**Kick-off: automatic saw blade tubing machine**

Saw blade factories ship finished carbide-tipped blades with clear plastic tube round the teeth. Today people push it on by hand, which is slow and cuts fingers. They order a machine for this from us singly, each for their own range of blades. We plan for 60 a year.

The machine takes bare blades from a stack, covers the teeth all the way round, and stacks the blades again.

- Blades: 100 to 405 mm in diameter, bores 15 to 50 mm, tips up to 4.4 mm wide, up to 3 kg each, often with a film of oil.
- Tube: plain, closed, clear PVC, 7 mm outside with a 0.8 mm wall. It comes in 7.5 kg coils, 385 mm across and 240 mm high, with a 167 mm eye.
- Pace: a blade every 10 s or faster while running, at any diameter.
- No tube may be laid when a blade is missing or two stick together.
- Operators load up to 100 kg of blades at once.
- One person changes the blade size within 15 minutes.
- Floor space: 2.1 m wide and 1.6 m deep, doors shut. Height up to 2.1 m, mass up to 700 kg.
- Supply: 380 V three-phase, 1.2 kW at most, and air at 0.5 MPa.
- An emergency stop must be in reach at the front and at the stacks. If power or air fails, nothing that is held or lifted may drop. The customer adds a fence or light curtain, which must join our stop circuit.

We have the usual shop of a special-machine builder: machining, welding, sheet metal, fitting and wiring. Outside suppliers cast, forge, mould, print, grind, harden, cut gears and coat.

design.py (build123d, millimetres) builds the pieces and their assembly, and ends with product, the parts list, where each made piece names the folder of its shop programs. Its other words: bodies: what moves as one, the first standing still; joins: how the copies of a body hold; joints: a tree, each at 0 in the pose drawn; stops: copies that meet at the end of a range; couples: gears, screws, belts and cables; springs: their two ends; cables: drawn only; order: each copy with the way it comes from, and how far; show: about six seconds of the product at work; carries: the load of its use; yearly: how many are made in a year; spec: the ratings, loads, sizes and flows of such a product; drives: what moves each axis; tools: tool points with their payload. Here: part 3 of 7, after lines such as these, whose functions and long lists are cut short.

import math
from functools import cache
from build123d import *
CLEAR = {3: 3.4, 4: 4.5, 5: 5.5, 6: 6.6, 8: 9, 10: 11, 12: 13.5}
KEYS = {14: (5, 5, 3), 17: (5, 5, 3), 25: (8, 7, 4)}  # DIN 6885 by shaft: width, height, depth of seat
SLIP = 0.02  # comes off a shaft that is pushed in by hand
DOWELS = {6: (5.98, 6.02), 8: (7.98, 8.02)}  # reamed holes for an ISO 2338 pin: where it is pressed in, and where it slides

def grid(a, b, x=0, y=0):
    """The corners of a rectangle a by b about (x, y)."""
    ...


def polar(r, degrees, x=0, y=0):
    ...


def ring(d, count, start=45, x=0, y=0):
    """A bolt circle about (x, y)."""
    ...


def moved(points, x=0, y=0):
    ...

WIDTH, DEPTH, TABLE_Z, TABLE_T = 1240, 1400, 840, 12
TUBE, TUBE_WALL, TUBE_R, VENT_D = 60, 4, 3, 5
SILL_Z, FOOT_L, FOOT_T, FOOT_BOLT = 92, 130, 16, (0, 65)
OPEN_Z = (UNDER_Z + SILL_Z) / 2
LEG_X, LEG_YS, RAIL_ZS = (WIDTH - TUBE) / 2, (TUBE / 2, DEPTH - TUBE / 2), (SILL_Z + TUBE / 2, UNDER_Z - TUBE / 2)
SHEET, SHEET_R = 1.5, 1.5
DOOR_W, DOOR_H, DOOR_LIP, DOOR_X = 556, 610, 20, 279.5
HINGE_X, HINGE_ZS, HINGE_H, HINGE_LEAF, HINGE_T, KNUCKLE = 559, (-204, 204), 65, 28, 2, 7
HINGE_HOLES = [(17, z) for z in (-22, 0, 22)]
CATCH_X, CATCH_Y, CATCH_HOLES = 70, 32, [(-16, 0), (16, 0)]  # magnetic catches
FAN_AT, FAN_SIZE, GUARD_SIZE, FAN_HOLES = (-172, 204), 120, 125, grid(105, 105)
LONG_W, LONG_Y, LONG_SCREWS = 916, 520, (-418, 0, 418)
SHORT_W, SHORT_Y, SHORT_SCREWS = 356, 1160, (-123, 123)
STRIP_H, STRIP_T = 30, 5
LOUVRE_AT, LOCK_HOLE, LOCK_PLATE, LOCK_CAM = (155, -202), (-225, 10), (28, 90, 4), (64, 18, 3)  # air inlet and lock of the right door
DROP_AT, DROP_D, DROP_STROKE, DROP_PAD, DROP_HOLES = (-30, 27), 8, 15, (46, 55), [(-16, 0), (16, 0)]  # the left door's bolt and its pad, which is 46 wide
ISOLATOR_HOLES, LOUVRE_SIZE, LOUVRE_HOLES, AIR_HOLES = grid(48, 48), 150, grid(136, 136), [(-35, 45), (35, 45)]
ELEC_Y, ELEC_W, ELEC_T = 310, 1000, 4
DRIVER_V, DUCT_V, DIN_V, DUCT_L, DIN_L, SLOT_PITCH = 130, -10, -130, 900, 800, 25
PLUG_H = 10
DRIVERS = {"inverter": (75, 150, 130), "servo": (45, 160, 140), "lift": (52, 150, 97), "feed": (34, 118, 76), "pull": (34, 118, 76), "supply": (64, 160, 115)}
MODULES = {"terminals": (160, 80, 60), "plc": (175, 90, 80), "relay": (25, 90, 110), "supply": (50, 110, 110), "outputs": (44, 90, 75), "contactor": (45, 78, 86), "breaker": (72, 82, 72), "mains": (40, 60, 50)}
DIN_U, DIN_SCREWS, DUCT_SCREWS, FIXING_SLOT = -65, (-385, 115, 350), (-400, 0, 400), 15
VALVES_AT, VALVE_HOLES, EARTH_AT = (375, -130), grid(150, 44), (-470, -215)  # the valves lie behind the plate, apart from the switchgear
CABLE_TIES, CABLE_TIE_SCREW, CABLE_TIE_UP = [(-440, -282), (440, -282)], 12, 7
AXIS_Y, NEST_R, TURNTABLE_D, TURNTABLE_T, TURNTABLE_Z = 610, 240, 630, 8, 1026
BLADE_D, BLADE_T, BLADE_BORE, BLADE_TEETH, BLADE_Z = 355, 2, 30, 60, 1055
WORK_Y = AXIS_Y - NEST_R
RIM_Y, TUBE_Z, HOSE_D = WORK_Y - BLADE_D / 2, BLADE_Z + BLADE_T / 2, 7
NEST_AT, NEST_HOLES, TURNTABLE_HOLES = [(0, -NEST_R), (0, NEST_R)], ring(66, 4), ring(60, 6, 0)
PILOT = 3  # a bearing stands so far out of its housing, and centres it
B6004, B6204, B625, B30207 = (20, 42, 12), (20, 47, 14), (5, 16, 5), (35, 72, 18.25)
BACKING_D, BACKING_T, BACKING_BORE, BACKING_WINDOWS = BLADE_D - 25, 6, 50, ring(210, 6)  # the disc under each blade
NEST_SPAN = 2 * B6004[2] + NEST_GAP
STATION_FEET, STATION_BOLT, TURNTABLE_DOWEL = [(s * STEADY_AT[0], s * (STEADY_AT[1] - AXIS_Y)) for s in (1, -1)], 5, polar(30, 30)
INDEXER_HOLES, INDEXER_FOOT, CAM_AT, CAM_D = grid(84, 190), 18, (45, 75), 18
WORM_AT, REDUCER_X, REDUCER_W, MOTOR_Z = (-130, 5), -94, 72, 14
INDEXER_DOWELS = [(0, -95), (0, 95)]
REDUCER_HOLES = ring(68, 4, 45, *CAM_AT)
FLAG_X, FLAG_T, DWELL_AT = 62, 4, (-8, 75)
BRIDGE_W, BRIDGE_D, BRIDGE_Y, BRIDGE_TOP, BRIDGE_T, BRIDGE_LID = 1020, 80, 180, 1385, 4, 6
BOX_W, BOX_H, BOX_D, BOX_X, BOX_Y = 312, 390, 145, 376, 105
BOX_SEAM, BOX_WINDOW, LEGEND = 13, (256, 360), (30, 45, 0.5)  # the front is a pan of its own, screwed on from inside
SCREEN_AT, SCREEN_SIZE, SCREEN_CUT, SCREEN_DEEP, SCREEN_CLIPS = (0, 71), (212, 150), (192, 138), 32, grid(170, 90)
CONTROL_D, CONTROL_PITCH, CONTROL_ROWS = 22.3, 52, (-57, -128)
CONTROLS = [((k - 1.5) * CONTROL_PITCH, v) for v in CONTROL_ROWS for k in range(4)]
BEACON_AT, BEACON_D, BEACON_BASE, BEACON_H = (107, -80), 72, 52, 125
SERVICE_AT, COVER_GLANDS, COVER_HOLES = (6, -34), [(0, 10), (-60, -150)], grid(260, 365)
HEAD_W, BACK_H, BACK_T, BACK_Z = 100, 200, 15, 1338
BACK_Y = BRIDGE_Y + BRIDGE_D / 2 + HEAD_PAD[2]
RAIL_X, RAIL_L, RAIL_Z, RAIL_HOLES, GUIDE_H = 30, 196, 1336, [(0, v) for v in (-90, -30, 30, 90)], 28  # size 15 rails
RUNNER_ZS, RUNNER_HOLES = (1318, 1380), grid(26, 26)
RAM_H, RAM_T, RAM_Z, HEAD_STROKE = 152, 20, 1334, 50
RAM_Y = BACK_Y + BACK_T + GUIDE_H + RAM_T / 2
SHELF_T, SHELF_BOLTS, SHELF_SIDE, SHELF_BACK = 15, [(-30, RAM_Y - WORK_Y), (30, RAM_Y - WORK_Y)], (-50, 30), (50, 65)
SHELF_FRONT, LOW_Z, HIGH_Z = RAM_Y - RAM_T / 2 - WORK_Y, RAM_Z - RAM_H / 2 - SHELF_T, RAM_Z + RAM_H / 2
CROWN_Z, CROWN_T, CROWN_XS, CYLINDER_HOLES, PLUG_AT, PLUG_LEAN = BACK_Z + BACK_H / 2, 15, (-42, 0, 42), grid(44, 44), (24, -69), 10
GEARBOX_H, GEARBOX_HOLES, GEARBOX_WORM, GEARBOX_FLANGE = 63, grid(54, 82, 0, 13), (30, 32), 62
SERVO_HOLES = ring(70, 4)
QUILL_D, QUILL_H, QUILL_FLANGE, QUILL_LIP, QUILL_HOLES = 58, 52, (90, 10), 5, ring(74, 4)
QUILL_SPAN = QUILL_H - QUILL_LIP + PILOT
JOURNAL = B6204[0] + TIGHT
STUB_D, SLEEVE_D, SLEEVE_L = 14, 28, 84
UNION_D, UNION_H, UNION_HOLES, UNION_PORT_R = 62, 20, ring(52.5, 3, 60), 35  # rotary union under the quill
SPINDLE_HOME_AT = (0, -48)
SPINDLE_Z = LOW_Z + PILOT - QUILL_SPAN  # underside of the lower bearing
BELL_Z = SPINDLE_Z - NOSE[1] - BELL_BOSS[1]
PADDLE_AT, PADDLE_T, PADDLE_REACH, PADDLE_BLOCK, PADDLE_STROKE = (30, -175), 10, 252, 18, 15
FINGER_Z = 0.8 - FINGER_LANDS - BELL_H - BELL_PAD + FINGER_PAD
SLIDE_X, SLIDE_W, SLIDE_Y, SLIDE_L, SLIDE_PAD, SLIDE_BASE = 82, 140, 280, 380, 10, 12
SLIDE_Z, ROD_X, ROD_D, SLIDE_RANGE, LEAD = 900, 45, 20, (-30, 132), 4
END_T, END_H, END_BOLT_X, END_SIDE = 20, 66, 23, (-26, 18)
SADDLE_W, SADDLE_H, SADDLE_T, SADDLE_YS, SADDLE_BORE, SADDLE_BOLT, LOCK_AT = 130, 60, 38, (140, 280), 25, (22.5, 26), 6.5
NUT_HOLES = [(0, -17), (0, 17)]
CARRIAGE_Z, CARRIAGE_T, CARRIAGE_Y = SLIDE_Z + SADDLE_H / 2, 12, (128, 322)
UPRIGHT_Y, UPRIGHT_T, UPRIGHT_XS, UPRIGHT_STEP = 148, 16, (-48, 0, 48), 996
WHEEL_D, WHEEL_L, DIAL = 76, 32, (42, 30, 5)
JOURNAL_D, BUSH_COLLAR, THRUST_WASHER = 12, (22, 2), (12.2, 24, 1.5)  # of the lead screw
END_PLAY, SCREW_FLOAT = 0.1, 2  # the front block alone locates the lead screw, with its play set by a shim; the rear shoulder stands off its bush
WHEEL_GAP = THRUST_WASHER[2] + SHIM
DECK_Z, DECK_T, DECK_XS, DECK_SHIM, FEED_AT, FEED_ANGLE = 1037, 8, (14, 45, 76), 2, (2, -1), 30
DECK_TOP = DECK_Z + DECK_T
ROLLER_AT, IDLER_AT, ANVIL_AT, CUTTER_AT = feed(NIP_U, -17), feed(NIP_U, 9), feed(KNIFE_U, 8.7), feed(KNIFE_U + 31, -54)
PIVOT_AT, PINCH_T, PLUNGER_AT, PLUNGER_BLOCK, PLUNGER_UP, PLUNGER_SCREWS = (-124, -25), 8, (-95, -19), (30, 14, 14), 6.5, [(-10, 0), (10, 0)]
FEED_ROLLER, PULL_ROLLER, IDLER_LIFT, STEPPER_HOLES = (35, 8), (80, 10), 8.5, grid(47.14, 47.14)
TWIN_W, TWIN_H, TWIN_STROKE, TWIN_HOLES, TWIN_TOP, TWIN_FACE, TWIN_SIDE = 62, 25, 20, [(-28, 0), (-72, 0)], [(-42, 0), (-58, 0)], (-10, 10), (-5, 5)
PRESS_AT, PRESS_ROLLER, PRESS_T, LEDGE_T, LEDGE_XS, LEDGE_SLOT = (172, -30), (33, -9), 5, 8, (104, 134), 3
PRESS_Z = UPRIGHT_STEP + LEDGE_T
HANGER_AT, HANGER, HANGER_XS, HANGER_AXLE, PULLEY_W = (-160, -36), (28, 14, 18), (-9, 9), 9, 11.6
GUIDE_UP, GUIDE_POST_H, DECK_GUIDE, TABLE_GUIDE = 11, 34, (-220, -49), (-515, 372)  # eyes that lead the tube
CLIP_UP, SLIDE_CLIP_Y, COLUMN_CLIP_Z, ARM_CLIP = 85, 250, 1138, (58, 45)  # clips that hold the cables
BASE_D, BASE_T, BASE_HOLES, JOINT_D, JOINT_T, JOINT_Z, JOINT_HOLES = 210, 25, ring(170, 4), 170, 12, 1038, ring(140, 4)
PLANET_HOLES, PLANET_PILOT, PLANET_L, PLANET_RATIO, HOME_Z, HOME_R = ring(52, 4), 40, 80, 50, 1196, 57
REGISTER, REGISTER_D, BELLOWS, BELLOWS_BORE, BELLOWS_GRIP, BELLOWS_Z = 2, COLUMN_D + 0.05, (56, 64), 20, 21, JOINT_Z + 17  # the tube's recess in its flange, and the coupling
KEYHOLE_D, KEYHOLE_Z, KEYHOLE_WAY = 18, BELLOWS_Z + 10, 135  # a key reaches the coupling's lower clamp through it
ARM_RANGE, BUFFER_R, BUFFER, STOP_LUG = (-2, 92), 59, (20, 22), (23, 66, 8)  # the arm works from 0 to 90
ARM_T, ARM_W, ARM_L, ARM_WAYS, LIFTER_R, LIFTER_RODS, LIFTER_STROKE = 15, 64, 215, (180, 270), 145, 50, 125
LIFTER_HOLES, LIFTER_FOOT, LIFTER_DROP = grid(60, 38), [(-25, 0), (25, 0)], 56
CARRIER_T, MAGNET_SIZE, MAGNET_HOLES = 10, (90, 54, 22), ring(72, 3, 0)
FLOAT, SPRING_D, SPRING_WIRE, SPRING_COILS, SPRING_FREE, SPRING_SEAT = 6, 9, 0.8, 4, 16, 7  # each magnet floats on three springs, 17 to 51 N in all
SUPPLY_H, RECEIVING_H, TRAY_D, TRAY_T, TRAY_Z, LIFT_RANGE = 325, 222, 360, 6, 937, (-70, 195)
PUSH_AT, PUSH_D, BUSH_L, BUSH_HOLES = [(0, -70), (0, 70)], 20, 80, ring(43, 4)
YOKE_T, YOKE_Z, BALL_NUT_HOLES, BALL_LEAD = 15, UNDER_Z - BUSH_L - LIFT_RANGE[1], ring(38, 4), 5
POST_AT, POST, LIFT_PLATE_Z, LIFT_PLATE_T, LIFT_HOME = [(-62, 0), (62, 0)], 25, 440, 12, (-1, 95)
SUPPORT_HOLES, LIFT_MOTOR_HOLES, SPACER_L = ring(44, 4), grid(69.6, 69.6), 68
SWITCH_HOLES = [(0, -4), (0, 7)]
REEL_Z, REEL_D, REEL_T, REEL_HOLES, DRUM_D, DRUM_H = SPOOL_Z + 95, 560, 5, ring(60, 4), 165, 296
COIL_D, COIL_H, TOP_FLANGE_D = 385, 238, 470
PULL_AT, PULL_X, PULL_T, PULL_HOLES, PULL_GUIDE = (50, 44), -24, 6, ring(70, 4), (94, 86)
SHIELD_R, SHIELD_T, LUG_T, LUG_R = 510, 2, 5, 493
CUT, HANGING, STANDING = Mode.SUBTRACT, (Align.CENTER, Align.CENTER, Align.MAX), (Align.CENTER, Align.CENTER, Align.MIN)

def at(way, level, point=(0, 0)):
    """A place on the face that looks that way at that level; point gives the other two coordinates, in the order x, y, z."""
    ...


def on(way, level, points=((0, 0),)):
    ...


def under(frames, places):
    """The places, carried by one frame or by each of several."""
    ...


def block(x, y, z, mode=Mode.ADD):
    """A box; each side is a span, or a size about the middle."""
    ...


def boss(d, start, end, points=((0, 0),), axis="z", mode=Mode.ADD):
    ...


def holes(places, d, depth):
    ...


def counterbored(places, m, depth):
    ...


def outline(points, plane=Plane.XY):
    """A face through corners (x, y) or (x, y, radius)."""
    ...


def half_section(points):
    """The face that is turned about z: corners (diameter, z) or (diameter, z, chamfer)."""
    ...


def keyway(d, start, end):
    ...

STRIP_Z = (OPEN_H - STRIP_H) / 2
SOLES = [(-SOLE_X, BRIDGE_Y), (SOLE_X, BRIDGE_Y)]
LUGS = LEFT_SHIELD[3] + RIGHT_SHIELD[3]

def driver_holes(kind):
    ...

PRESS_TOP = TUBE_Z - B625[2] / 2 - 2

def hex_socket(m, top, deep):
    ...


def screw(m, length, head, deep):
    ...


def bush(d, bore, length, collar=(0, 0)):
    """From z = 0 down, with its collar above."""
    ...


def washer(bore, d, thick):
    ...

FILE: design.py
def ring_on_stem(stud, stem_d, up, d, bore, wide):
    """It stands on z = 0 by a stud M6, with its bore along x."""
    with BuildPart() as part:
        boss(6, -stud, 0)
        boss(stem_d, 0, up)
        boss(d, -wide / 2, wide / 2, [(0, up)], "x")
        boss(bore, -d, d, [(0, up)], "x", CUT)
        block((-d, -wide / 2), d, (up - d / 2 + 1, up + d), CUT)
        block((wide / 2, d), d, (up - d / 2 + 1, up + d), CUT)
    return part.part


@cache
def make_guide_eye():
    return ring_on_stem(6, 9, GUIDE_UP, 19, 11, 4)


@cache
def make_cable_tie():
    """On its saddle; the cables pass along x."""
    with BuildPart() as tie:
        block(10, (-5, CABLE_TIE_SCREW + 5), (0, 2))
        boss(13, -2, 2, [(0, CABLE_TIE_UP)], "x")
        boss(10, -2, 2, [(0, CABLE_TIE_UP)], "x", CUT)
        holes(on("+z", 2, [(0, CABLE_TIE_SCREW)]), CLEAR[4], 2)
    return tie.part


@cache
def make_cable_clip():
    return ring_on_stem(9, 9, CLIP_UP, 37, 31, 14)


@cache
def dowel(d, length):
    with BuildPart() as pin:
        revolve(half_section([(0, 0), (d, 0, d / 10), (d, length, d / 10), (0, length)]), Axis.Z)
    return pin.part


@cache
def key(d, length):
    """In its seat, about the shaft's axis."""
    width, high, deep = KEYS[d]
    with BuildPart() as part:
        with BuildSketch(Plane.YZ.offset(d / 2 - deep)):
            SlotOverall(length, width, rotation=90)
        extrude(amount=high)
    return part.part


@cache
def make_shoulder_screw():
    return screw(6, 11, [(6, 0), (7.97, 0), (7.97, 12), (13, 12), (13, 17.5, 0.6)], 3)


@cache
def make_magnet_screw():
    shoulder = FLOAT + CARRIER_T
    return screw(5, 9.5, [(5, 0), (5.97, 0), (5.97, shoulder), (10, shoulder), (10, shoulder + 4.5, 0.5)], 2.5)


def raceway(size, play):
    bore, d, wide = size
    return [(bore + depth * (d - bore) + play, along * wide) for depth, along in ((0.32, 0.3), (0.2, 0.42), (0.2, 0.58), (0.32, 0.7))]


@cache
def inner_ring(size):
    bore, d, wide = size
    land = bore + 0.32 * (d - bore)
    with BuildPart() as part:
        revolve(half_section([(bore, 0), (land, 0), *raceway(size, 0), (land, wide), (bore, wide)]), Axis.Z)
    return part.part


@cache
def outer_ring(size):
    bore, d, wide = size
    lip, seal = bore + 0.32 * (d - bore) + 0.08, d - 0.25 * (d - bore)
    with BuildPart() as part:
        revolve(half_section([(lip, 0.3), (seal, 0.3), (seal, 0), (d, 0, 0.3), (d, wide, 0.3), (seal, wide), (seal, wide - 0.3), (lip, wide - 0.3), *raceway(size, 0.08)[::-1]]), Axis.Z)
    return part.part


# Bought fittings of the cabinet


def hinge_leaf(side, knuckles):
    """The pin lies along y, half a knuckle above the door's face."""
    with BuildPart() as leaf:
        block((side * (KNUCKLE / 2 + 0.3), side * HINGE_LEAF), HINGE_H, (0, HINGE_T))
        for span in knuckles:
            block((0, side * KNUCKLE), span, (0, HINGE_T))
            boss(KNUCKLE, *span, [(0, KNUCKLE / 2)], "y")
        boss(*((4, -30, 30) if side > 0 else (4.1, -32, 32)), [(0, KNUCKLE / 2)], "y", Mode.ADD if side > 0 else CUT)
        holes(on("+z", HINGE_T, [(side * u, v) for u, v in HINGE_HOLES]), CLEAR[4], HINGE_T)
    return leaf.part


@cache
def make_frame_leaf():
    return hinge_leaf(1, [(-HINGE_H / 2, -19.5), (-6.5, 6.5), (19.5, HINGE_H / 2)])


@cache
def make_door_leaf():
    return hinge_leaf(-1, [(-19.4, -6.6), (6.6, 19.4)])


@cache
def make_door_catch():
    with BuildPart() as catch:
        block(44, 16, (0, 3))
        block(20, 16, (0, 22))
        block(20, (SHEET - CATCH_Y, 0), (8, 22))
        holes(on("+z", 3, CATCH_HOLES), CLEAR[4], 3)
    return catch.part


LOCK_DEEP = DOOR_LIP + 1


@cache
def make_door_lock():
    """Its neck goes through a hole of 22.3."""
    with BuildPart() as case:
        with BuildSketch():
            RectangleRounded(*LOCK_PLATE[:2], 4)
        extrude(amount=LOCK_PLATE[2])
        boss(22, 0.1 - LOCK_DEEP, 0)
        boss(15.1, -LOCK_DEEP, LOCK_PLATE[2], mode=CUT)
        boss(18.2, -12.1, -5.9, mode=CUT)
    return case.part


@cache
def make_lock_barrel():
    """With its grip and key slot, and a square for the cam."""
    top = LOCK_PLATE[2]
    with BuildPart() as barrel:
        boss(15, -LOCK_DEEP, top + 1)
        boss(18, -12, -6)
        block(16, (-36, 10), (top + 0.5, top + 8))
        block(1.5, 8, (top + 4, top + 8), CUT)
        block(8, 8, (0.3 - LOCK_DEEP - LOCK_CAM[2], -LOCK_DEEP))
        holes(on("-z", 0.3 - LOCK_DEEP - LOCK_CAM[2]), 5, 10)
    return barrel.part


@cache
def make_lock_cam():
    """It reaches behind the lip of the left door."""
    reach, wide, thick = LOCK_CAM
    with BuildPart() as cam:
        with BuildSketch():
            with Locations(((wide / 2 - reach) / 2, 0)):
                RectangleRounded(reach + wide / 2, wide, 5)
            Rectangle(8.1, 8.1, mode=CUT)
        extrude(amount=-thick)
    return cam.part


DROP_BASE = SHEET + STRIP_T - DROP_AT[1]


@cache
def make_drop_bolt_case():
    """About its bolt, from the top of the sill."""
    wide, middle = DROP_PAD
    with BuildPart() as case:
        block(wide, (DROP_BASE, DROP_BASE + 4), (middle - 30, middle + 30))
        block(14, (DROP_BASE, 8), (middle - 30, middle + 30))
        boss(DROP_D + 0.2, 0, middle + 30, mode=CUT)
        block(6.2, (0, 8), (47, 53 + DROP_STROKE), CUT)
        holes(on("+y", DROP_BASE + 4, moved(DROP_HOLES, 0, middle)), CLEAR[5], 4)
    return case.part


@cache
def make_drop_bolt():
    with BuildPart() as bolt:
        revolve(half_section([(0, -9), (DROP_D, -9, 1.5), (DROP_D, 68), (0, 68)]), Axis.Z)
        boss(6, 0, 26, [(0, 50)], "y")
    return bolt.part


@cache
def make_fan_guard():
    with BuildPart() as guard:
        with BuildSketch():
            RectangleRounded(GUARD_SIZE, GUARD_SIZE, 5)
            Circle(58, mode=CUT)
        extrude(amount=6)
        with BuildSketch(Plane.XY.offset(6)):
            Circle(61)
            Circle(57, mode=CUT)
            Circle(15)
            for r in (28, 43):
                add(Circle(r + 1, mode=Mode.PRIVATE) - Circle(r - 1, mode=Mode.PRIVATE))
            with PolarLocations(36, 8, 22.5):
                Rectangle(46, 2.5)
        extrude(amount=3)
        holes(on("+z", 6, FAN_HOLES), CLEAR[4], 6)
    return guard.part


@cache
def make_fan():
    with BuildPart() as fan:
        with BuildSketch():
            RectangleRounded(FAN_SIZE, FAN_SIZE, 5)
            Circle(57.5, mode=CUT)
        extrude(amount=-38)
        boss(50, -38, -3)
        block(FAN_SIZE - 2, 6, (-38, -35))
        for k in range(7):
            with Locations(Rot(0, 0, k * 360 / 7) * Pos(39, 0, -18) * Rot(30, 0, 0)):
                Box(30, 36, 1.5)
        holes(on("+z", 0, FAN_HOLES), 4, 38)
    return fan.part


@cache
def make_louvre():
    with BuildPart() as louvre:
        block(LOUVRE_SIZE, LOUVRE_SIZE, (0, 8))
        for k in range(-5, 6):
            block(LOUVRE_SIZE - 30, (11 * k - 3.5, 11 * k + 3.5), (0, 8), CUT)
        holes(on("+z", 8, LOUVRE_HOLES), 4, 8)
    return louvre.part


@cache
def make_isolator():
    """Four poles, behind the panel."""
    with BuildPart() as body:
        block(64, 64, (-12, 0))
        block(72, 58, (-62, -12))
        holes(on("-z", -62, [(17 * (k - 1.5), s * 22) for k in range(4) for s in (-1, 1)]), 7, 4)
        holes(on("+z", 0, ISOLATOR_HOLES), 4, 12)
    return body.part


@cache
def make_isolator_handle():
    with BuildPart() as handle:
        block(64, 64, (0, 5))
        boss(46, 5, 16)
        block(10, 46, (16, 32))
        boss(6, -SHEET, 0)
        holes(on("+z", 5, ISOLATOR_HOLES), CLEAR[4], 5)
    return handle.part


def control(head, deep=45, bore=0):
    """A panel device for a hole of 22.3; head is its half section in front of the panel."""
    with BuildPart() as device:
        revolve(half_section([(bore, -deep), (20, -deep), (20, -14), (22, -14), (22, 0), *head, (bore, head[-1][1])]), Axis.Z)
    return device.part


@cache
def make_panel_nut():
    return washer(22, 29, 6)


@cache
def make_legend_plate():
    wide, high, thick = LEGEND
    with BuildPart() as tag:
        with BuildSketch():
            with Locations((0, (high - wide) / 2)):
                RectangleRounded(wide, high, 2)
            Circle(CONTROL_D / 2, mode=CUT)
        extrude(amount=-thick)
    return tag.part


@cache
def make_gland():
    return control([(30, 0), (30, 5), (27, 5), (27, 22, 3)], 16, 15)


@cache
def push_button(d):
    return control([(29, 0), (29, 5), (d, 5), (d, 13, 2.5)])


@cache
def mushroom_button(d):
    return control([(29, 0), (29, 8), (22, 8), (22, 14), (d, 14), (d, 20), (0.8 * d, 24), (0.4 * d, 26)])


@cache
def make_selector():
    with BuildPart() as selector:
        add(control([(29, 0), (29, 8, 1)]))
        block((-11, 23), 7, (8, 22))
    return selector.part


@cache
def make_key_switch():
    with BuildPart() as switch:
        add(control([(30, 0), (30, 8, 1), (17, 8), (17, 14)]))
        block(2, 20, (14, 34))
    return switch.part


@cache
def make_service_socket():
    return control([(28, 0), (28, 6, 1.5)], 25)


@cache
def make_beacon_base():
    return control([(BEACON_D - 3, 0), (BEACON_D - 3, BEACON_BASE)], 20)


@cache
def make_beacon_dome():
    r = BEACON_D / 2
    with BuildPart() as dome:
        with BuildSketch(Plane.XZ):
            with BuildLine():
                Polyline((0, BEACON_H), (0, BEACON_BASE), (r, BEACON_BASE), (r - 3, BEACON_H - r + 3))
                RadiusArc((r - 3, BEACON_H - r + 3), (0, BEACON_H), 3 - r)
            make_face()
        revolve(axis=Axis.Z)
    return dome.part


GLASS = (165, 100)


@cache
def make_touch_screen():
    with BuildPart() as screen:
        with BuildSketch():
            RectangleRounded(*SCREEN_SIZE, 3)
        extrude(amount=6)
        block(SCREEN_CUT[0] - 1, SCREEN_CUT[1] - 1, (-SCREEN_DEEP, 0))
        block(GLASS[0], (4 - GLASS[1] / 2, 4 + GLASS[1] / 2), (3, 6), CUT)
        holes(on("-z", -SCREEN_DEEP, SCREEN_CLIPS), 4, 10)
    return screen.part


@cache
def make_screen_glass():
    with BuildPart() as glass:
        block(GLASS[0], (4 - GLASS[1] / 2, 4 + GLASS[1] / 2), (3, 5))
    return glass.part


@cache
def make_screen_clip():
    with BuildPart() as clip:
        block((-6, 17), 14, (-3, 0))
        block((13, 17), 14, (0, SCREEN_DEEP - SHEET))
        holes(on("+z", 0), CLEAR[4], 3)
    return clip.part


@cache
def driver(kind):
    """An upright unit with a lug at each end, cooling ribs, and plug-in terminals above and below."""
    w, h, d = DRIVERS[kind]
    with BuildPart() as unit:
        block(w, h, (0, d - 10))
        block(w, h + 40, (0, 2))
        block((2 - w / 2, 14 - w / 2), h - 30, (d - 10, d))
        for z in range(10, d - 20, 12):
            block((w / 2 - 8, w / 2), h, (z, z + 6), CUT)
        block(w - 16, h + 2 * PLUG_H, (12, 60))
        holes(on("+z", 2, driver_holes(kind)), CLEAR[4], 2)
    return unit.part


@cache
def module(kind):
    """It hooks behind the flanges of the 35 mm rail."""
    w, h, d = MODULES[kind]
    with BuildPart() as unit:
        block(w, h, (4, 0.7 * d))
        block(w, min(h - 16, 45), (4, d))
        block(w, 33.8, (4, 7.5), CUT)
        block(w, 35, (6.5, 7.5), CUT)
        holes(on("+z", 0.7 * d, [(x, s * (h / 2 - 4.5)) for x in range(6 - w // 2, w // 2 - 4, 12) for s in (-1, 1)]), 5, 3)
    return unit.part


def fixing_slots(us, floor):
    """Rail and duct are sold with slots along their floor; those that take a screw are drawn"""
    with BuildSketch(mode=Mode.PRIVATE) as slots:
        with Locations(*[(u, 0) for u in us]):
            SlotOverall(FIXING_SLOT, CLEAR[4])
    extrude(slots.sketch, floor, mode=CUT)


@cache
def make_din_rail():
    with BuildPart() as rail:  # EN 60715, 35 x 7.5
        block(DIN_L, 27, (0, 7.5))
        block(DIN_L, 35, (6.5, 7.5))
        block(DIN_L, 25, (1, 7.5), CUT)
        fixing_slots(DIN_SCREWS, 1)
    return rail.part


@cache
def make_duct():
    with BuildPart() as duct:
        block(DUCT_L, 50, (0, 60))
        block(DUCT_L, 46, (2, 60), CUT)
        with Locations((0, 0, 40)), GridLocations(SLOT_PITCH, 0, DUCT_L // SLOT_PITCH - 1, 1):
            Box(12, 50, 56, mode=CUT)
        fixing_slots(DUCT_SCREWS, 2)
    return duct.part


@cache
def make_valve_manifold():
    with BuildPart() as manifold:
        block(164, 58, (0, 24))
        with Locations((0, 0, 38)), GridLocations(21, 0, 6, 1):
            Box(18, 84, 28)
        holes(on("+z", 24, VALVE_HOLES), CLEAR[4], 24)
    return manifold.part


@cache
def make_filter_regulator():
    with BuildPart() as unit:
        block(90, (32, 58), (0, 8))
        block(110, (-22, 22), (4, 48))
        block(40, (0, 40), (2, 20))
        boss(38, -110, 62, [(0, 28)], "y")
        boss(40, 48, 60)
        holes(on("-z", 0, AIR_HOLES), 4, 8)
    return unit.part

@cache
def make_proximity_switch():
    """A block of 18 x 18 x 36 that senses at its +y end."""
    with BuildPart() as switch:
        block(18, (-10, 26), (0, 18))
        counterbored(on("+z", 18, SWITCH_HOLES), 3, 18)
    return switch.part


EYE_HOLES = [(0, -5.5), (0, 5.5)]


@cache
def make_stack_sensor():
    with BuildPart() as sensor:
        block(32, (-26, 22), (0, 20))
        boss(12, -17, 0, [(8, 10), (-12, 10)], "x")
        holes(on("+z", 20, EYE_HOLES), CLEAR[3], 20)
    return sensor.part


@cache
def make_star_knob():
    """Its tip is the origin."""
    with BuildPart() as knob:
        boss(6, 0, 11)
        boss(14, 11, 16)
        boss(26, 16, 25)
        boss(8, 16, 25, ring(28, 5), mode=CUT)
    return knob.part


@cache
def make_clamp_lever():
    """Its tip is the origin."""
    with BuildPart() as lever:
        boss(6, 0, 18)
        boss(14, 18, 32)
        extrude(outline([(0, 22), (45, 36), (45, 42, 2), (0, 32)], Plane.XZ), 4, both=True)
    return lever.part


@cache
def make_plug_socket():
    with BuildPart() as socket:
        boss(16, -12, 0)
        boss(30, 0, 6)
        with Locations(Rot(0, PLUG_LEAN, 0)):
            boss(24, 3, 22)
            boss(38, 22, 58)
    return socket.part


@cache
def make_plug_hood():
    with BuildPart() as hood:
        revolve(half_section([(0, 58), (44, 58, 1), (42, 90), (26, 102), (0, 102)]), Axis.Z)
    return hood.part


@cache
def make_saw_blade():
    r, step = BLADE_D / 2, 360 / BLADE_TEETH
    with BuildPart() as blade:
        with BuildSketch():
            Polygon(*[polar(r - drop, step * (k + share)) for k in range(BLADE_TEETH) for drop, share in ((0, 0), (9, 0.05), (3, 0.45))], align=None)
            Circle(BLADE_BORE / 2, mode=CUT)
        extrude(amount=BLADE_T)
    return blade.part


@cache
def make_tube_coil():
    r, turns = COIL_D / 2 - 1, COIL_H // HOSE_D
    with BuildPart() as coil:
        with BuildSketch(Plane.XZ):
            with BuildLine():
                Polyline((r, COIL_H), (DRUM_D / 2 + 1, COIL_H), (DRUM_D / 2 + 1, 0), (r, 0))
                for k in range(turns):
                    ThreePointArc((r, k * HOSE_D), (r + 0.4, (k + 0.5) * HOSE_D), (r, (k + 1) * HOSE_D))
            make_face()
        revolve(axis=Axis.Z)
    return coil.part


# Motors: the flange is at z = 0 and the shaft points up. Each is (shaft, its length, rotor, the rotor's depth).

SERVO, BRAKE_MOTOR, FEED_MOTOR, LIFT_MOTOR, PULL_MOTOR = (14, 30, 28, 90), (14, 30, 60, 140), (8, 21, 30, 46), (14, 32, 50, 95), (10, 30, 30, 34)
FEED_FLANGE, LIFT_FLANGE, SERVO_BRAKE = 5, 10, 36


def rotor_room(shaft, _, core, deep):
    boss(shaft + 0.1, -12, 4, mode=CUT)
    boss(core + 0.6, -deep - 0.3, -11.7, mode=CUT)


@cache
def rotor(size, keyed=False):
    shaft, length, core, deep = size
    with BuildPart() as part:
        boss(shaft, -12, length)
        boss(core, -deep, -12)
        if keyed:
            block((0, shaft / 2 + 2), 5, (length - 22, length - 2))
        else:
            block((shaft / 2 - 0.5, shaft), shaft, (4, length), CUT)
    return part.part


@cache
def servo(brake):
    """200 W: flange 60, pilot 50, bolt circle 70, with the encoder under its cap; a brake makes it so much longer."""
    with BuildPart() as case:
        with BuildSketch():
            Rectangle(60, 60)
            Circle(40.5, mode=Mode.INTERSECT)
        extrude(amount=-8)
        with BuildSketch():
            RegularPolygon(30, 8, major_radius=False, rotation=22.5)
        extrude(amount=-112 - brake)
        revolve(half_section([(0, -112), (57, -112), (57, -156 - brake, 5), (0, -156 - brake)]), Axis.Z)
        boss(50, 0, 3)
        block(20, (-38, 0), (-148 - brake, -70))
        holes(on("+z", 0, SERVO_HOLES), CLEAR[5], 8)
        rotor_room(*SERVO)
    return case.part


def stepper(size, length, pilot, points, d, flange_t, inside):
    """Its flange has plain holes, and the corners behind it are relieved for the heads of the screws."""
    relief = points[-1][0] - d
    with BuildPart() as motor:
        with BuildSketch():
            RectangleRounded(size, size, 5)
        extrude(amount=-length)
        with BuildSketch(Plane.XY.offset(-flange_t)):
            with Locations(*grid(size + 2 * relief, size + 2 * relief)):
                RectangleRounded(size, size, d)
        extrude(amount=-length, mode=CUT)
        boss(pilot, 0, 1.6)
        holes(on("+z", 0, points), d, flange_t)
        rotor_room(*inside)
    return motor.part


@cache
def make_feed_motor():
    return stepper(57, 56, 38.1, STEPPER_HOLES, 5, FEED_FLANGE, FEED_MOTOR)  # NEMA 23


@cache
def make_lift_motor():
    return stepper(86, 150, 73, LIFT_MOTOR_HOLES, 6.5, LIFT_FLANGE, LIFT_MOTOR)  # NEMA 34, with its brake


@cache
def make_pull_motor():
    """Its gearhead has a tapped face."""
    with BuildPart() as motor:
        with BuildSketch():
            RectangleRounded(60, 60, 5)
        extrude(amount=-42)
        boss(24, 0, 1.6)
        boss(58, -160, -42)
        holes(on("+z", 0, PULL_HOLES), 4, 10)
        rotor_room(*PULL_MOTOR)
    return motor.part


@cache
def make_index_motor():
    """With brake and fan cowl; it comes mounted on its reducer."""
    with BuildPart() as motor:
        revolve(half_section([(0, 3), (95, 3), (95, 0), (140, 0), (140, -10), (112, -10), (112, -160), (122, -160), (122, -250, 10), (0, -250)]), Axis.Z)
        with Locations((0, 0, -90)), PolarLocations(57, 16):
            Box(8, 3, 130)
        block(60, (0, 66), (-125, -55))
        rotor_room(*BRAKE_MOTOR)
    return motor.part


def keyed_sleeve(d, start, end, wheel):
    """The hollow shaft of a reducer, for a keyed shaft of 14; wheel is (diameter, start, end) of its gear."""
    with BuildPart() as sleeve:
        boss(d, start, end)
        boss(*wheel)
        boss(STUB_D, start, end, mode=CUT)
        keyway(STUB_D, start, end)
    return sleeve.part


def room(place, *rounds):
    """Room in a case for turning parts (diameter, start, end) along the z of that place."""
    for d, start, end in rounds:
        holes([place * Pos(0, 0, end + 0.2)], d + 0.2, end - start + 0.4)


# Cam indexer and its worm reducer, from the turntable's axis on the table

OUTPUT_Z = TURNTABLE_Z - TABLE_Z
CAMSHAFT, WORM = at("+x", 0, CAM_AT), Pos(*WORM_AT, MOTOR_Z)
CAM_END = REDUCER_X - REDUCER_W + 2


@cache
def make_indexer():
    with BuildPart() as case:
        with BuildSketch():
            RectangleRounded(118, 216, 8)
        extrude(amount=INDEXER_FOOT)
        with BuildSketch():
            with Locations((0, 10)):
                RectangleRounded(110, 150, 10)
        extrude(amount=115)
        revolve(half_section([(0, 115), (104, 115), (104, 128), (92, 128), (92, 158, 3), (0, 158)]), Axis.Z)
        boss(84, REDUCER_X, 0, [CAM_AT], "x")
        boss(26, -69, 0, [(22, 84)], "y")  # oil sight glass
        holes(on("-y", -69, [(22, 84)]), 16, 2)
        holes(on("-y", -65, [(-38, 32), (-38, 96), (38, 32)]), 8, 2)
        holes(on("+z", INDEXER_FOOT, INDEXER_HOLES), CLEAR[10], INDEXER_FOOT)
        holes(on("+z", INDEXER_FOOT, INDEXER_DOWELS), DOWELS[8][1], INDEXER_FOOT)
        holes(on("-x", REDUCER_X, REDUCER_HOLES), 6, 14)
        holes(DWELL_SCREWS, 3, 8)
        room(Location(), (50, 60, 160))
        room(CAMSHAFT, (CAM_D, REDUCER_X, 56), (38, -30, 30))
    return case.part


DWELL = at("+x", 55, DWELL_AT) * Rot(0, 0, -90)
DWELL_SCREWS = under(DWELL, on("+z", 0, SWITCH_HOLES))


@cache
def make_indexer_output():
    with BuildPart() as output:
        revolve(half_section([(0, 60), (50, 60), (50, 159), (80, 159), (80, OUTPUT_Z), (30 - SLIP, OUTPUT_Z), (30 - SLIP, OUTPUT_Z + 6, 0.5), (0, OUTPUT_Z + 6)]), Axis.Z)
        holes(on("+z", OUTPUT_Z, TURNTABLE_HOLES), 6, 16)
        holes(on("+z", OUTPUT_Z, [TURNTABLE_DOWEL]), DOWELS[6][1], 10)
    return output.part


@cache
def make_indexer_cam():
    with BuildPart() as cam:
        boss(CAM_D, CAM_END, FLAG_X)
        boss(38, -30, 30)
        block((0, CAM_D / 2 + 2.5), 6, (CAM_END + 5, REDUCER_X - 5))
        holes(on("+z", FLAG_X), 6, 14)
    return cam.part


@cache
def make_index_reducer():
    """The worm stands upright, 40 in front of the camshaft."""
    (x, y), back = WORM_AT, REDUCER_X - REDUCER_W
    with BuildPart() as case:
        boss(100, back + 4, REDUCER_X - 4, [CAM_AT], "x")
        boss(84, back, REDUCER_X, [CAM_AT], "x")
        boss(58, MOTOR_Z, 138, [WORM_AT])
        boss(140, MOTOR_Z, MOTOR_Z + 10, [WORM_AT])
        for u in (-30, 30):
            block((x + u - 5, x + u + 5), (y - 32, y + 30), (MOTOR_Z + 22, 132))
        boss(95, MOTOR_Z, MOTOR_Z + 3, [WORM_AT], mode=CUT)
        boss(46, back - 8, back, [CAM_AT], "x")  # cap over the hollow shaft
        holes(on("-x", back, REDUCER_HOLES), CLEAR[6], REDUCER_W)
        room(CAMSHAFT, (30, back, REDUCER_X), (60, x - 10, x + 10))
        room(WORM, (22, 3, 110), (28, 8, 16))
    return case.part


@cache
def make_index_worm():
    with BuildPart() as worm:
        boss(22, 4, 110)
        boss(28, 8, 16)
        boss(STUB_D, 4, 32, mode=CUT)
        keyway(STUB_D, 4, 32)
    return worm.part


@cache
def make_index_wheel():
    with BuildPart() as wheel:
        boss(30, REDUCER_X - REDUCER_W, REDUCER_X - 0.5)
        boss(60, WORM_AT[0] - 10, WORM_AT[0] + 10)
        with Locations((0, 0, WORM_AT[0])):
            Torus(CAM_AT[0] - WORM_AT[1], 11.3, mode=CUT)
        boss(CAM_D, REDUCER_X - REDUCER_W, REDUCER_X, mode=CUT)
        block((0, CAM_D / 2 + 2.8), 6, (REDUCER_X - REDUCER_W, REDUCER_X), CUT)
    return wheel.part


# Worm gearbox of the spindle, and planetary reducer of the arm

GEARBOX_IN = at("-x", GEARBOX_FLANGE, GEARBOX_WORM)


@cache
def make_spindle_gearbox():
    y, z = GEARBOX_WORM
    with BuildPart() as case:
        with BuildSketch():
            with Locations((0, 12)):
                RectangleRounded(80, 104, 10)
        extrude(amount=GEARBOX_H)
        boss(52, -52, 50, [GEARBOX_WORM], "x")
        block((50, GEARBOX_FLANGE), (y - 30, y + 30), (z - 30, z + 30))
        for u in (-30, -10):
            block((-42, 42), (u - 3, u + 3), (0, GEARBOX_H))
        holes(on("+x", GEARBOX_FLANGE, [GEARBOX_WORM]), 50, 3)
        holes(under(GEARBOX_IN, on("-z", 0, SERVO_HOLES)), 5, 12)
        holes(on("+z", GEARBOX_H, GEARBOX_HOLES), CLEAR[6], GEARBOX_H)
        room(Location(), (24, 0, GEARBOX_H), (42, z - 8, z + 8))
        room(GEARBOX_IN, (22, 3, 34), (28, 8, 16), (16, 34, 100))
    return case.part


@cache
def make_spindle_wheel():
    return keyed_sleeve(24, 0.5, GEARBOX_H - 0.5, (42, GEARBOX_WORM[1] - 8, GEARBOX_WORM[1] + 8))


def input_shaft(gear):
    """It takes a servo's shaft; gear is (diameter, end) of its worm or sun."""
    with BuildPart() as shaft:
        boss(22, 4, 34)
        boss(28, 8, 16)
        boss(gear[0], 34, gear[1])
        boss(STUB_D, 4, 31, mode=CUT)
        keyway(STUB_D, 4, 31)
    return shaft.part


@cache
def make_spindle_worm():
    return input_shaft((16, 100))


PLANET_IN = Pos(0, 0, -PLANET_L)
PLANET_OUT = BELLOWS_Z + BELLOWS_GRIP - JOINT_Z


@cache
def make_arm_reducer():
    with BuildPart() as case:
        with BuildSketch(Plane.XY.offset(-PLANET_L)):
            Rectangle(60, 60)
            Circle(40.5, mode=Mode.INTERSECT)
        extrude(amount=22)
        boss(62, 22 - PLANET_L, 0)
        boss(40 - SLIP, 0, 3)
        holes(on("-z", -PLANET_L), 50, 3)
        holes(on("+z", 0, PLANET_HOLES) + on("-z", -PLANET_L, SERVO_HOLES), 5, 12)
        room(PLANET_IN, (22, 3, 34), (28, 8, 16), (16, 34, 42), (40, 42.5, 62), (17, 62, PLANET_L + 3))
    return case.part


@cache
def make_arm_sun():
    return input_shaft((16, 56))


@cache
def make_arm_planet_carrier():
    with BuildPart() as carrier:
        boss(40, 43 - PLANET_L, 62 - PLANET_L)
        boss(16.4, 43 - PLANET_L, 56.3 - PLANET_L, mode=CUT)
        boss(17, 62 - PLANET_L, 5)
        boss(STUB_D, 0, PLANET_OUT)
    return carrier.part


@cache
def make_bellows_coupling():
    """Two clamp hubs; its bellows takes 0.25 of offset and 1 degree."""
    (d, length), hub = BELLOWS, BELLOWS_GRIP - 1
    folds = [(size, hub + 4 * k + z) for k in range(6) for size, z in ((42, 0), (42, 1), (d - 1, 1), (d - 1, 3), (42, 3))]
    with BuildPart() as coupling:
        revolve(half_section([(STUB_D, 0, 0.5), (d, 0, 0.5), (d, hub), *folds, (42, length - hub), (d, length - hub), (d, length, 0.5), (BELLOWS_BORE, length, 0.5), (BELLOWS_BORE, length - hub), (40, length - hub), (40, hub), (STUB_D, hub)]), Axis.Z)
        for z in (hub / 2, length - hub / 2):
            block((5, d), 1.5, (z - hub / 2 + 2, z + hub / 2 - 2), CUT)
            holes(on("+y", d / 2, [(19.5, z)]), 11, 14)  # the clamp screws lie in these pockets
    return coupling.part


@cache
def make_blanking_plug():
    with BuildPart() as plug:
        revolve(half_section([(0, -12), (KEYHOLE_D - 1, -12), (KEYHOLE_D + 0.3, -9), (KEYHOLE_D + 0.3, -1), (12, -1), (12, -9), (0, -9)]), Axis.Z)
    return plug.part


@cache
def make_buffer_pin():
    """It stands on z = 0 by a stud M8."""
    d, high = BUFFER
    with BuildPart() as pin:
        revolve(half_section([(0, -14), (8, -14, 0.6), (8, 0), (d, 0), (d, high, 1), (0, high)]), Axis.Z)
        hex_socket(6, high, 4)
    return pin.part


# Air cylinders and guides

FOOT_H, BARREL_H, PISTON_H = 27, 119, 20
ROD_END = HIGH_Z + SHELF_T - CROWN_Z - CROWN_T


@cache
def make_cylinder_foot():
    with BuildPart() as foot:
        with BuildSketch():
            RectangleRounded(60, 60, 6)
        extrude(amount=FOOT_H)
        boss(25.9, -4, 0)
        boss(20.1, -4, FOOT_H, mode=CUT)
        holes(on("-z", 0, CYLINDER_HOLES), 6, 16)
    return foot.part


@cache
def make_head_cylinder():
    with BuildPart() as barrel:
        boss(55, FOOT_H, BARREL_H)
        boss(20.1, FOOT_H, BARREL_H, mode=CUT)
        boss(50, BARREL_H - PISTON_H - HEAD_STROKE, BARREL_H, mode=CUT)
        block((-34, -26), 10, (58, 108))  # position sensor
    return barrel.part


@cache
def make_cylinder_cap():
    with BuildPart() as cap:
        revolve(half_section([(0, BARREL_H), (63, BARREL_H, 1), (63, BARREL_H + 26, 1.5), (0, BARREL_H + 26)]), Axis.Z)
        boss(12, 0, 48, [(0, BARREL_H + 10)], "x")  # push-in fitting
    return cap.part


@cache
def make_head_piston():
    with BuildPart() as piston:
        boss(49.9, BARREL_H - PISTON_H, BARREL_H)
        boss(20, ROD_END, BARREL_H)
        boss(12, ROD_END - SHELF_T - 16, ROD_END)
    return piston.part


def rail_section(play):
    with BuildSketch(Plane.XZ, mode=Mode.PRIVATE) as section:
        with Locations((0, 7.5)):
            Rectangle(15 + 2 * play, 15 + 2 * play)
        with Locations((-7.5, 9), (7.5, 9)):
            Circle(2.5 - play, mode=CUT)
    return section.sketch


@cache
def make_guide_rail():
    """Size 15, tapped from below."""
    with BuildPart() as rail:
        extrude(rail_section(0), RAIL_L / 2, both=True)
        holes(on("-z", 0, RAIL_HOLES), 5, 8)
    return rail.part


@cache
def make_guide_block():
    with BuildPart() as runner:
        block(34, 40, (4, GUIDE_H))
        block(33, 57, (4.5, GUIDE_H - 1))
        extrude(rail_section(0.03), 30, both=True, mode=CUT)
        holes(on("+z", GUIDE_H, RUNNER_HOLES), 4, 6)
    return runner.part


ROD_THREAD = (FINGER_Z + 0.5, FINGER_Z + 15)


def hexagon(flats, start, end, mode=Mode.ADD):
    with BuildSketch(Plane.XY.offset(start), mode=Mode.PRIVATE) as section:
        RegularPolygon(flats / 2, 6, major_radius=False)
    extrude(section.sketch, end - start, mode=mode)


@cache
def make_paddle_cylinder():
    with BuildPart() as barrel:
        revolve(half_section([(0, -14), (16, -14), (16, 0), (20, 0), (20, 72, 2), (0, 72)]), Axis.Z)
        boss(16, 10, 22 + PADDLE_STROKE, mode=CUT)
        hexagon(6.06, -14, 10, CUT)
    return barrel.part


@cache
def make_paddle_piston():
    with BuildPart() as piston:
        boss(15.9, 10, 22)
        hexagon(6, ROD_THREAD[1], 10)
        boss(5, *ROD_THREAD)
    return piston.part


@cache
def make_union_stator():
    """It hangs under z = 0; the air comes in from above, by an elbow."""
    with BuildPart() as stator:
        revolve(half_section([(30.1, 0), (UNION_D, 0, 0.5), (UNION_D, -UNION_H, 0.5), (30.1, -UNION_H), (30.1, -14.1), (36.2, -14.1), (36.2, -5.9), (30.1, -5.9)]), Axis.Z)
        boss(7, UNION_D / 2 - 2, UNION_PORT_R, [(0, -10)], "x")
        boss(7.6, -14, 4, [(UNION_PORT_R, 0)])
        holes(on("+z", 0, UNION_HOLES), CLEAR[3], UNION_H)
    return stator.part


UNION_OUT = -UNION_H - 6.5


@cache
def make_union_rotor():
    """Its collar clamps the spindle, and has the outlet toward -y."""
    foot = UNION_OUT - 5
    with BuildPart() as rotor_ring:
        revolve(half_section([(JOURNAL, -1), (30, -1), (30, -6), (36, -6), (36, -14), (30, -14), (30, -UNION_H - 1), (40, -UNION_H - 1), (40, foot, 0.5), (JOURNAL, foot)]), Axis.Z)
        block((9, 21), 1, (foot, -UNION_H - 1), CUT)
        boss(7, -22, -18, [(0, UNION_OUT)], "y")
    return rotor_ring.part


TWIN_AXES = [(-14, TWIN_H / 2), (14, TWIN_H / 2)]
TWIN_FACES, TWIN_SIDES = on("+x", 0, [(v, TWIN_H / 2) for v in TWIN_FACE]), on("+y", TWIN_W / 2, [(-5, TWIN_H / 2 + v) for v in TWIN_SIDE])


@cache
def twin_cylinder():
    """It lies on z = 0 and pushes toward +x; its nose is at x = 0."""
    with BuildPart() as body:
        block((-88, -12), TWIN_W, (0, TWIN_H))
        boss(20, -78, -66 + TWIN_STROKE, TWIN_AXES, "x", CUT)
        boss(10.1, -66, -12, TWIN_AXES, "x", CUT)
        for s in (-1, 1):
            block((-88, -12), (s * 27, s * 31), (TWIN_H / 2 - 2, TWIN_H / 2 + 2), CUT)  # grooves for the reed switches
        counterbored(on("+z", TWIN_H, TWIN_HOLES), 4, TWIN_H)
        holes(on("+z", TWIN_H, TWIN_TOP), 3, 9)
    return body.part


@cache
def twin_piston():
    with BuildPart() as piston:
        block((-10, 0), TWIN_W, (1, TWIN_H - 1))
        boss(10, -66, -10, TWIN_AXES, "x")
        boss(19.9, -78, -66, TWIN_AXES, "x")
        holes(TWIN_FACES, 4, 8)
        holes(TWIN_SIDES, 3, 8)
    return piston.part


@cache
def make_press_valve():
    with BuildPart() as valve:
        block((-66, -14), 18, (0, 20))
        block((-36, -14), 18, (20, 29))
        holes(on("+z", 20, TWIN_TOP), CLEAR[3], 20)
    return valve.part


LIFTER_H, LIFTER_GUIDES = 200, [(-LIFTER_RODS, 0), (LIFTER_RODS, 0)]


@cache
def make_gripper_cylinder():
    """It stands on z = 0; its two guide rods run right through."""
    with BuildPart() as body:
        block(134, 52, (0, 45))
        block(76, 44, (0, LIFTER_H))
        block(134, 34, (0, 120))
        boss(11, LIFTER_H, LIFTER_H + 16, [(28, 14), (-28, 14)])  # push-in fittings
        block(56, (7, 21), (LIFTER_H, LIFTER_H + 14))  # regulator of the cap side; the check valve's pilot branches off ahead of it
        boss(16.1, 0, LIFTER_H, LIFTER_GUIDES, mode=CUT)
        boss(12.1, 0, 30, mode=CUT)
        boss(25, 30, 50 + LIFTER_STROKE, mode=CUT)
        holes(on("-z", 0, LIFTER_HOLES), 6, 16)
    return body.part


@cache
def make_gripper_piston():
    with BuildPart() as piston:
        block(126, 24, (-LIFTER_DROP, 12 - LIFTER_DROP))
        boss(16, -LIFTER_DROP, LIFTER_H + 31, LIFTER_GUIDES)
        boss(12, -LIFTER_DROP, 30 + LIFTER_STROKE)
        boss(24.9, 30 + LIFTER_STROKE, 50 + LIFTER_STROKE)
        holes(on("-z", -LIFTER_DROP, LIFTER_FOOT), 6, 12)
    return piston.part


@cache
def make_ring_magnet():
    d, bore, high = MAGNET_SIZE
    with BuildPart() as magnet:
        revolve(half_section([(bore, 0), (d, 0), (d, -high, 1), (bore, -high, 1)]), Axis.Z)
        holes(on("+z", 0, MAGNET_HOLES), 5, 10)
    return magnet.part


# Screws that drive, and their guides

SCREW_END = SLIDE_L / 2 + WHEEL_GAP + WHEEL_L - DIAL[2]


@cache
def make_lead_screw():
    """Tr16x4, about the middle of the slide, with the handwheel's end toward +z. The washer on that end backs the wheel."""
    collar = SLIDE_L / 2 - END_T - BUSH_COLLAR[1]
    with BuildPart() as spindle:
        boss(16, SCREW_FLOAT - collar, collar - END_PLAY)
        boss(JOURNAL_D - SLIP, 1 - SLIDE_L / 2, SCREW_END)
        block(JOURNAL_D, (5.5, 7), (SLIDE_L / 2 + 4, SCREW_END), CUT)
        holes(on("+z", SCREW_END), 6, 14)
    return spindle.part


@cache
def make_lead_nut():
    with BuildPart() as part:
        add(bush(SADDLE_BORE - SLIP, 16.1, 30, (43, 6)))
        holes(on("+z", 6, NUT_HOLES), CLEAR[4], 6)
    return part.part


@cache
def make_slide_bush():
    return bush(SADDLE_BORE + 0.045, ROD_D + 0.04, 25)  # r7


@cache
def make_screw_bush():
    return bush(16.035, JOURNAL_D + 0.04, END_T, BUSH_COLLAR)  # r7


@cache
def cable_bush(d):
    """Its rib grips in a thick plate and catches behind a thin one."""
    with BuildPart() as part:
        revolve(half_section([(d - 4, 2), (d + 6, 2), (d + 6, 0), (d + 0.3, 0), (d + 0.3, -4.2), (d + 1.2, -4.2), (d, -7), (d - 0.4, -10), (d - 4, -10)]), Axis.Z)
    return part.part


@cache
def make_ball_bush():
    with BuildPart() as part:  # LMK20L
        boss(32, -BUSH_L, 0)
        with BuildSketch():
            Rectangle(42, 42)
            Circle(27, mode=Mode.INTERSECT)
        extrude(amount=-8)
        boss(PUSH_D + 0.02, -BUSH_L, 0, mode=CUT)
        holes(on("+z", 0, BUSH_HOLES), CLEAR[5], 8)
    return part.part


SUPPORT_TOP = YOKE_Z - YOKE_T - 10 + LIFT_RANGE[0] - LIFT_PLATE_Z


@cache
def make_screw_support():
    with BuildPart() as support:  # FK12
        add(bush(36, 19.2, 17, (54, 10)))
        boss(28.2, -12.1, 5.1, mode=CUT)
        counterbored(on("+z", 10, SUPPORT_HOLES), 4, 10)
    return support.part


@cache
def make_support_sleeve():
    """The inner rings, their collar and the lock nut."""
    with BuildPart() as sleeve:
        revolve(half_section([(12, SUPPORT_TOP), (19, SUPPORT_TOP), (19, 5), (28, 5), (28, -12), (19, -12), (19, -17.5), (22, -17.5), (22, -25), (12, -25)]), Axis.Z)
    return sleeve.part


@cache
def make_ball_screw():
    with BuildPart() as spindle:
        boss(16, SUPPORT_TOP, 345)
        boss(12, -25.5, SUPPORT_TOP)
        boss(10, -42, -25.5)
    return spindle.part


@cache
def make_ball_nut():
    """Its flange lies under z = 0."""
    with BuildPart() as part:
        boss(28, 0, 32)
        boss(48, -10, 0)
        boss(16.1, -10, 32, mode=CUT)
        holes(on("+z", 0, BALL_NUT_HOLES), CLEAR[5], 10)
    return part.part


@cache
def make_coupling():
    with BuildPart() as coupling:
        revolve(half_section([(14, 0), (30, 0, 1), (30, 42, 1), (10, 42), (10, 22), (14, 22)]), Axis.Z)
    return coupling.part


# Where the units stand

LEGS = [Pos(s * LEG_X, y) * Rot(0, 0, 180 * (y > DEPTH / 2)) for y in LEG_YS for s in (-1, 1)]
LEFT_DOOR, RIGHT_DOOR = on("-y", 0, [(-DOOR_X, OPEN_Z), (DOOR_X, OPEN_Z)])
LEFT_HINGES = [at("-y", 0, (-HINGE_X, OPEN_Z + z)) * Rot(0, 0, 180) for z in HINGE_ZS]
RIGHT_HINGES = on("-y", 0, [(HINGE_X, OPEN_Z + z) for z in HINGE_ZS])
CATCHES = on("+z", SILL_Z + TUBE, [(-CATCH_X, CATCH_Y), (CATCH_X, CATCH_Y)])
FAN, DOOR_LOCK, DROP = LEFT_DOOR * Pos(*FAN_AT), RIGHT_DOOR * Pos(*LOCK_HOLE), Pos(*DROP_AT, SILL_Z + TUBE)
LEFT_PANEL, RIGHT_PANEL = at("-x", -WIDTH / 2, (LONG_Y, OPEN_Z)), at("+x", WIDTH / 2, (LONG_Y, OPEN_Z))
SHORT_PANELS, REAR_PANEL = [at("-x", -WIDTH / 2, (SHORT_Y, OPEN_Z)), at("+x", WIDTH / 2, (SHORT_Y, OPEN_Z))], at("+y", DEPTH, (0, OPEN_Z))
ELEC = at("-y", ELEC_Y - ELEC_T, (0, OPEN_Z))
VALVES = ELEC * at("-z", -ELEC_T, VALVES_AT)


def strips(way, level, middle):
    """A strip on the upper rail and one on the lower; the level is that of the face toward -way."""
    return [at(way, level, (middle, OPEN_Z + STRIP_Z)), at(way, level, (middle, OPEN_Z - STRIP_Z)) * Pos(0, 0, STRIP_T) * Rot(180, 0, 0)]


SIDE_STRIPS = strips("+x", SHEET - WIDTH / 2, DEPTH / 2) + strips("+x", WIDTH / 2 - SHEET - STRIP_T, DEPTH / 2)
END_STRIPS = strips("+y", DEPTH - SHEET - STRIP_T, 0) + strips("+y", ELEC_Y, 0)
INDEXER, TURNTABLE = Pos(0, AXIS_Y, TABLE_Z), Pos(0, AXIS_Y, TURNTABLE_Z)
NESTS = under(TURNTABLE, on("+z", 0, NEST_AT))
PLATTERS = under(NESTS, [Pos(0, 0, BLADE_Z - BACKING_T - TURNTABLE_Z)])
NEST_BEARINGS = [Pos(0, 0, PILOT - drop) for drop in (NEST_SPAN, B6004[2])]
LUG_PLACES = [INDEXER * Rot(0, 0, a) * Pos(LUG_R, 0) for a in LUGS]
PADS = on("+z", TABLE_Z, SOLES)
BOX = at("-y", BOX_Y, (BOX_X, BRIDGE_TOP + BOX_H / 2))
BOX_BACK = BOX * Pos(0, 0, -BOX_D)
SCREEN, BEACON, SERVICE = BOX * Pos(*SCREEN_AT), BOX * at("+y", BOX_H / 2, BEACON_AT), BOX * at("-x", -BOX_W / 2, SERVICE_AT)
BUTTONS = under(BOX, on("+z", LEGEND[2], CONTROLS))
HEAD_BACK, CROWN, RAM = at("+y", BACK_Y, (0, BACK_Z)), Pos(0, RAM_Y, CROWN_Z), at("+y", RAM_Y, (0, RAM_Z))
LOW_SHELF, HIGH_SHELF, SPINDLE, BELL = Pos(0, WORK_Y, LOW_Z), Pos(0, WORK_Y, HIGH_Z), Pos(0, WORK_Y, SPINDLE_Z), Pos(0, WORK_Y, BELL_Z)
CYLINDER, GEARBOX, PADDLE = CROWN * Pos(0, 0, CROWN_T), HIGH_SHELF * Pos(0, 0, SHELF_T), BELL * Pos(*PADDLE_AT)
QUILL_BEARINGS = [Location(), Pos(0, 0, QUILL_SPAN - B6204[2])]
UNION, SPINDLE_HOME = LOW_SHELF * Pos(0, 0, -QUILL_H), LOW_SHELF * Pos(*SPINDLE_HOME_AT, SHELF_T)
FINGER = PADDLE * Pos(0, 0, FINGER_Z) * Rot(0, 0, math.degrees(math.atan2(PADDLE_AT[0], -PADDLE_AT[1])))
SLIDE = at("-y", SLIDE_Y, (SLIDE_X, SLIDE_Z))
END_BLOCKS = under(SLIDE, [Pos(0, 0, s * (SLIDE_L - END_T) / 2) for s in (1, -1)])
SADDLES = on("-y", SADDLE_YS[0], [(SLIDE_X, SLIDE_Z)]) + on("-y", SADDLE_YS[1], [(SLIDE_X, SLIDE_Z)])
WHEEL, LOCK = SLIDE * Pos(0, 0, SLIDE_L / 2 + WHEEL_GAP), at("+x", SLIDE_X + ROD_X + (ROD_D - SLIP) / 2, (SADDLE_YS[0] + LOCK_AT, SLIDE_Z)) * Rot(0, 0, 15)
CARRIAGE, TOOL = Pos(SLIDE_X, UPRIGHT_Y, CARRIAGE_Z), Pos(0, RIM_Y, DECK_TOP)
FEED_LINE, ROLLER = TOOL * Pos(*FEED_AT) * Rot(0, 0, FEED_ANGLE), TOOL * Pos(*ROLLER_AT, -DECK_T)
CUTTER = TOOL * Pos(*CUTTER_AT) * Rot(0, 0, FEED_ANGLE + 90)
PRESS = Pos(PRESS_AT[0], RIM_Y + PRESS_AT[1], PRESS_Z)
PRESS_CYLINDER, PRESS_PIN = PRESS * Rot(0, 0, 180), Pos(PRESS_ROLLER[0], RIM_Y + PRESS_ROLLER[1], PRESS_TOP)
IDLER, PIVOT, PLUNGER = TOOL * Pos(*IDLER_AT, PINCH_T), TOOL * Pos(*PIVOT_AT), TOOL * Pos(*PLUNGER_AT)
FEED_HANGER = TOOL * at("-z", -DECK_T, HANGER_AT)
AXLE = at("+y", HANGER[1] / 2, (0, HANGER_AXLE))
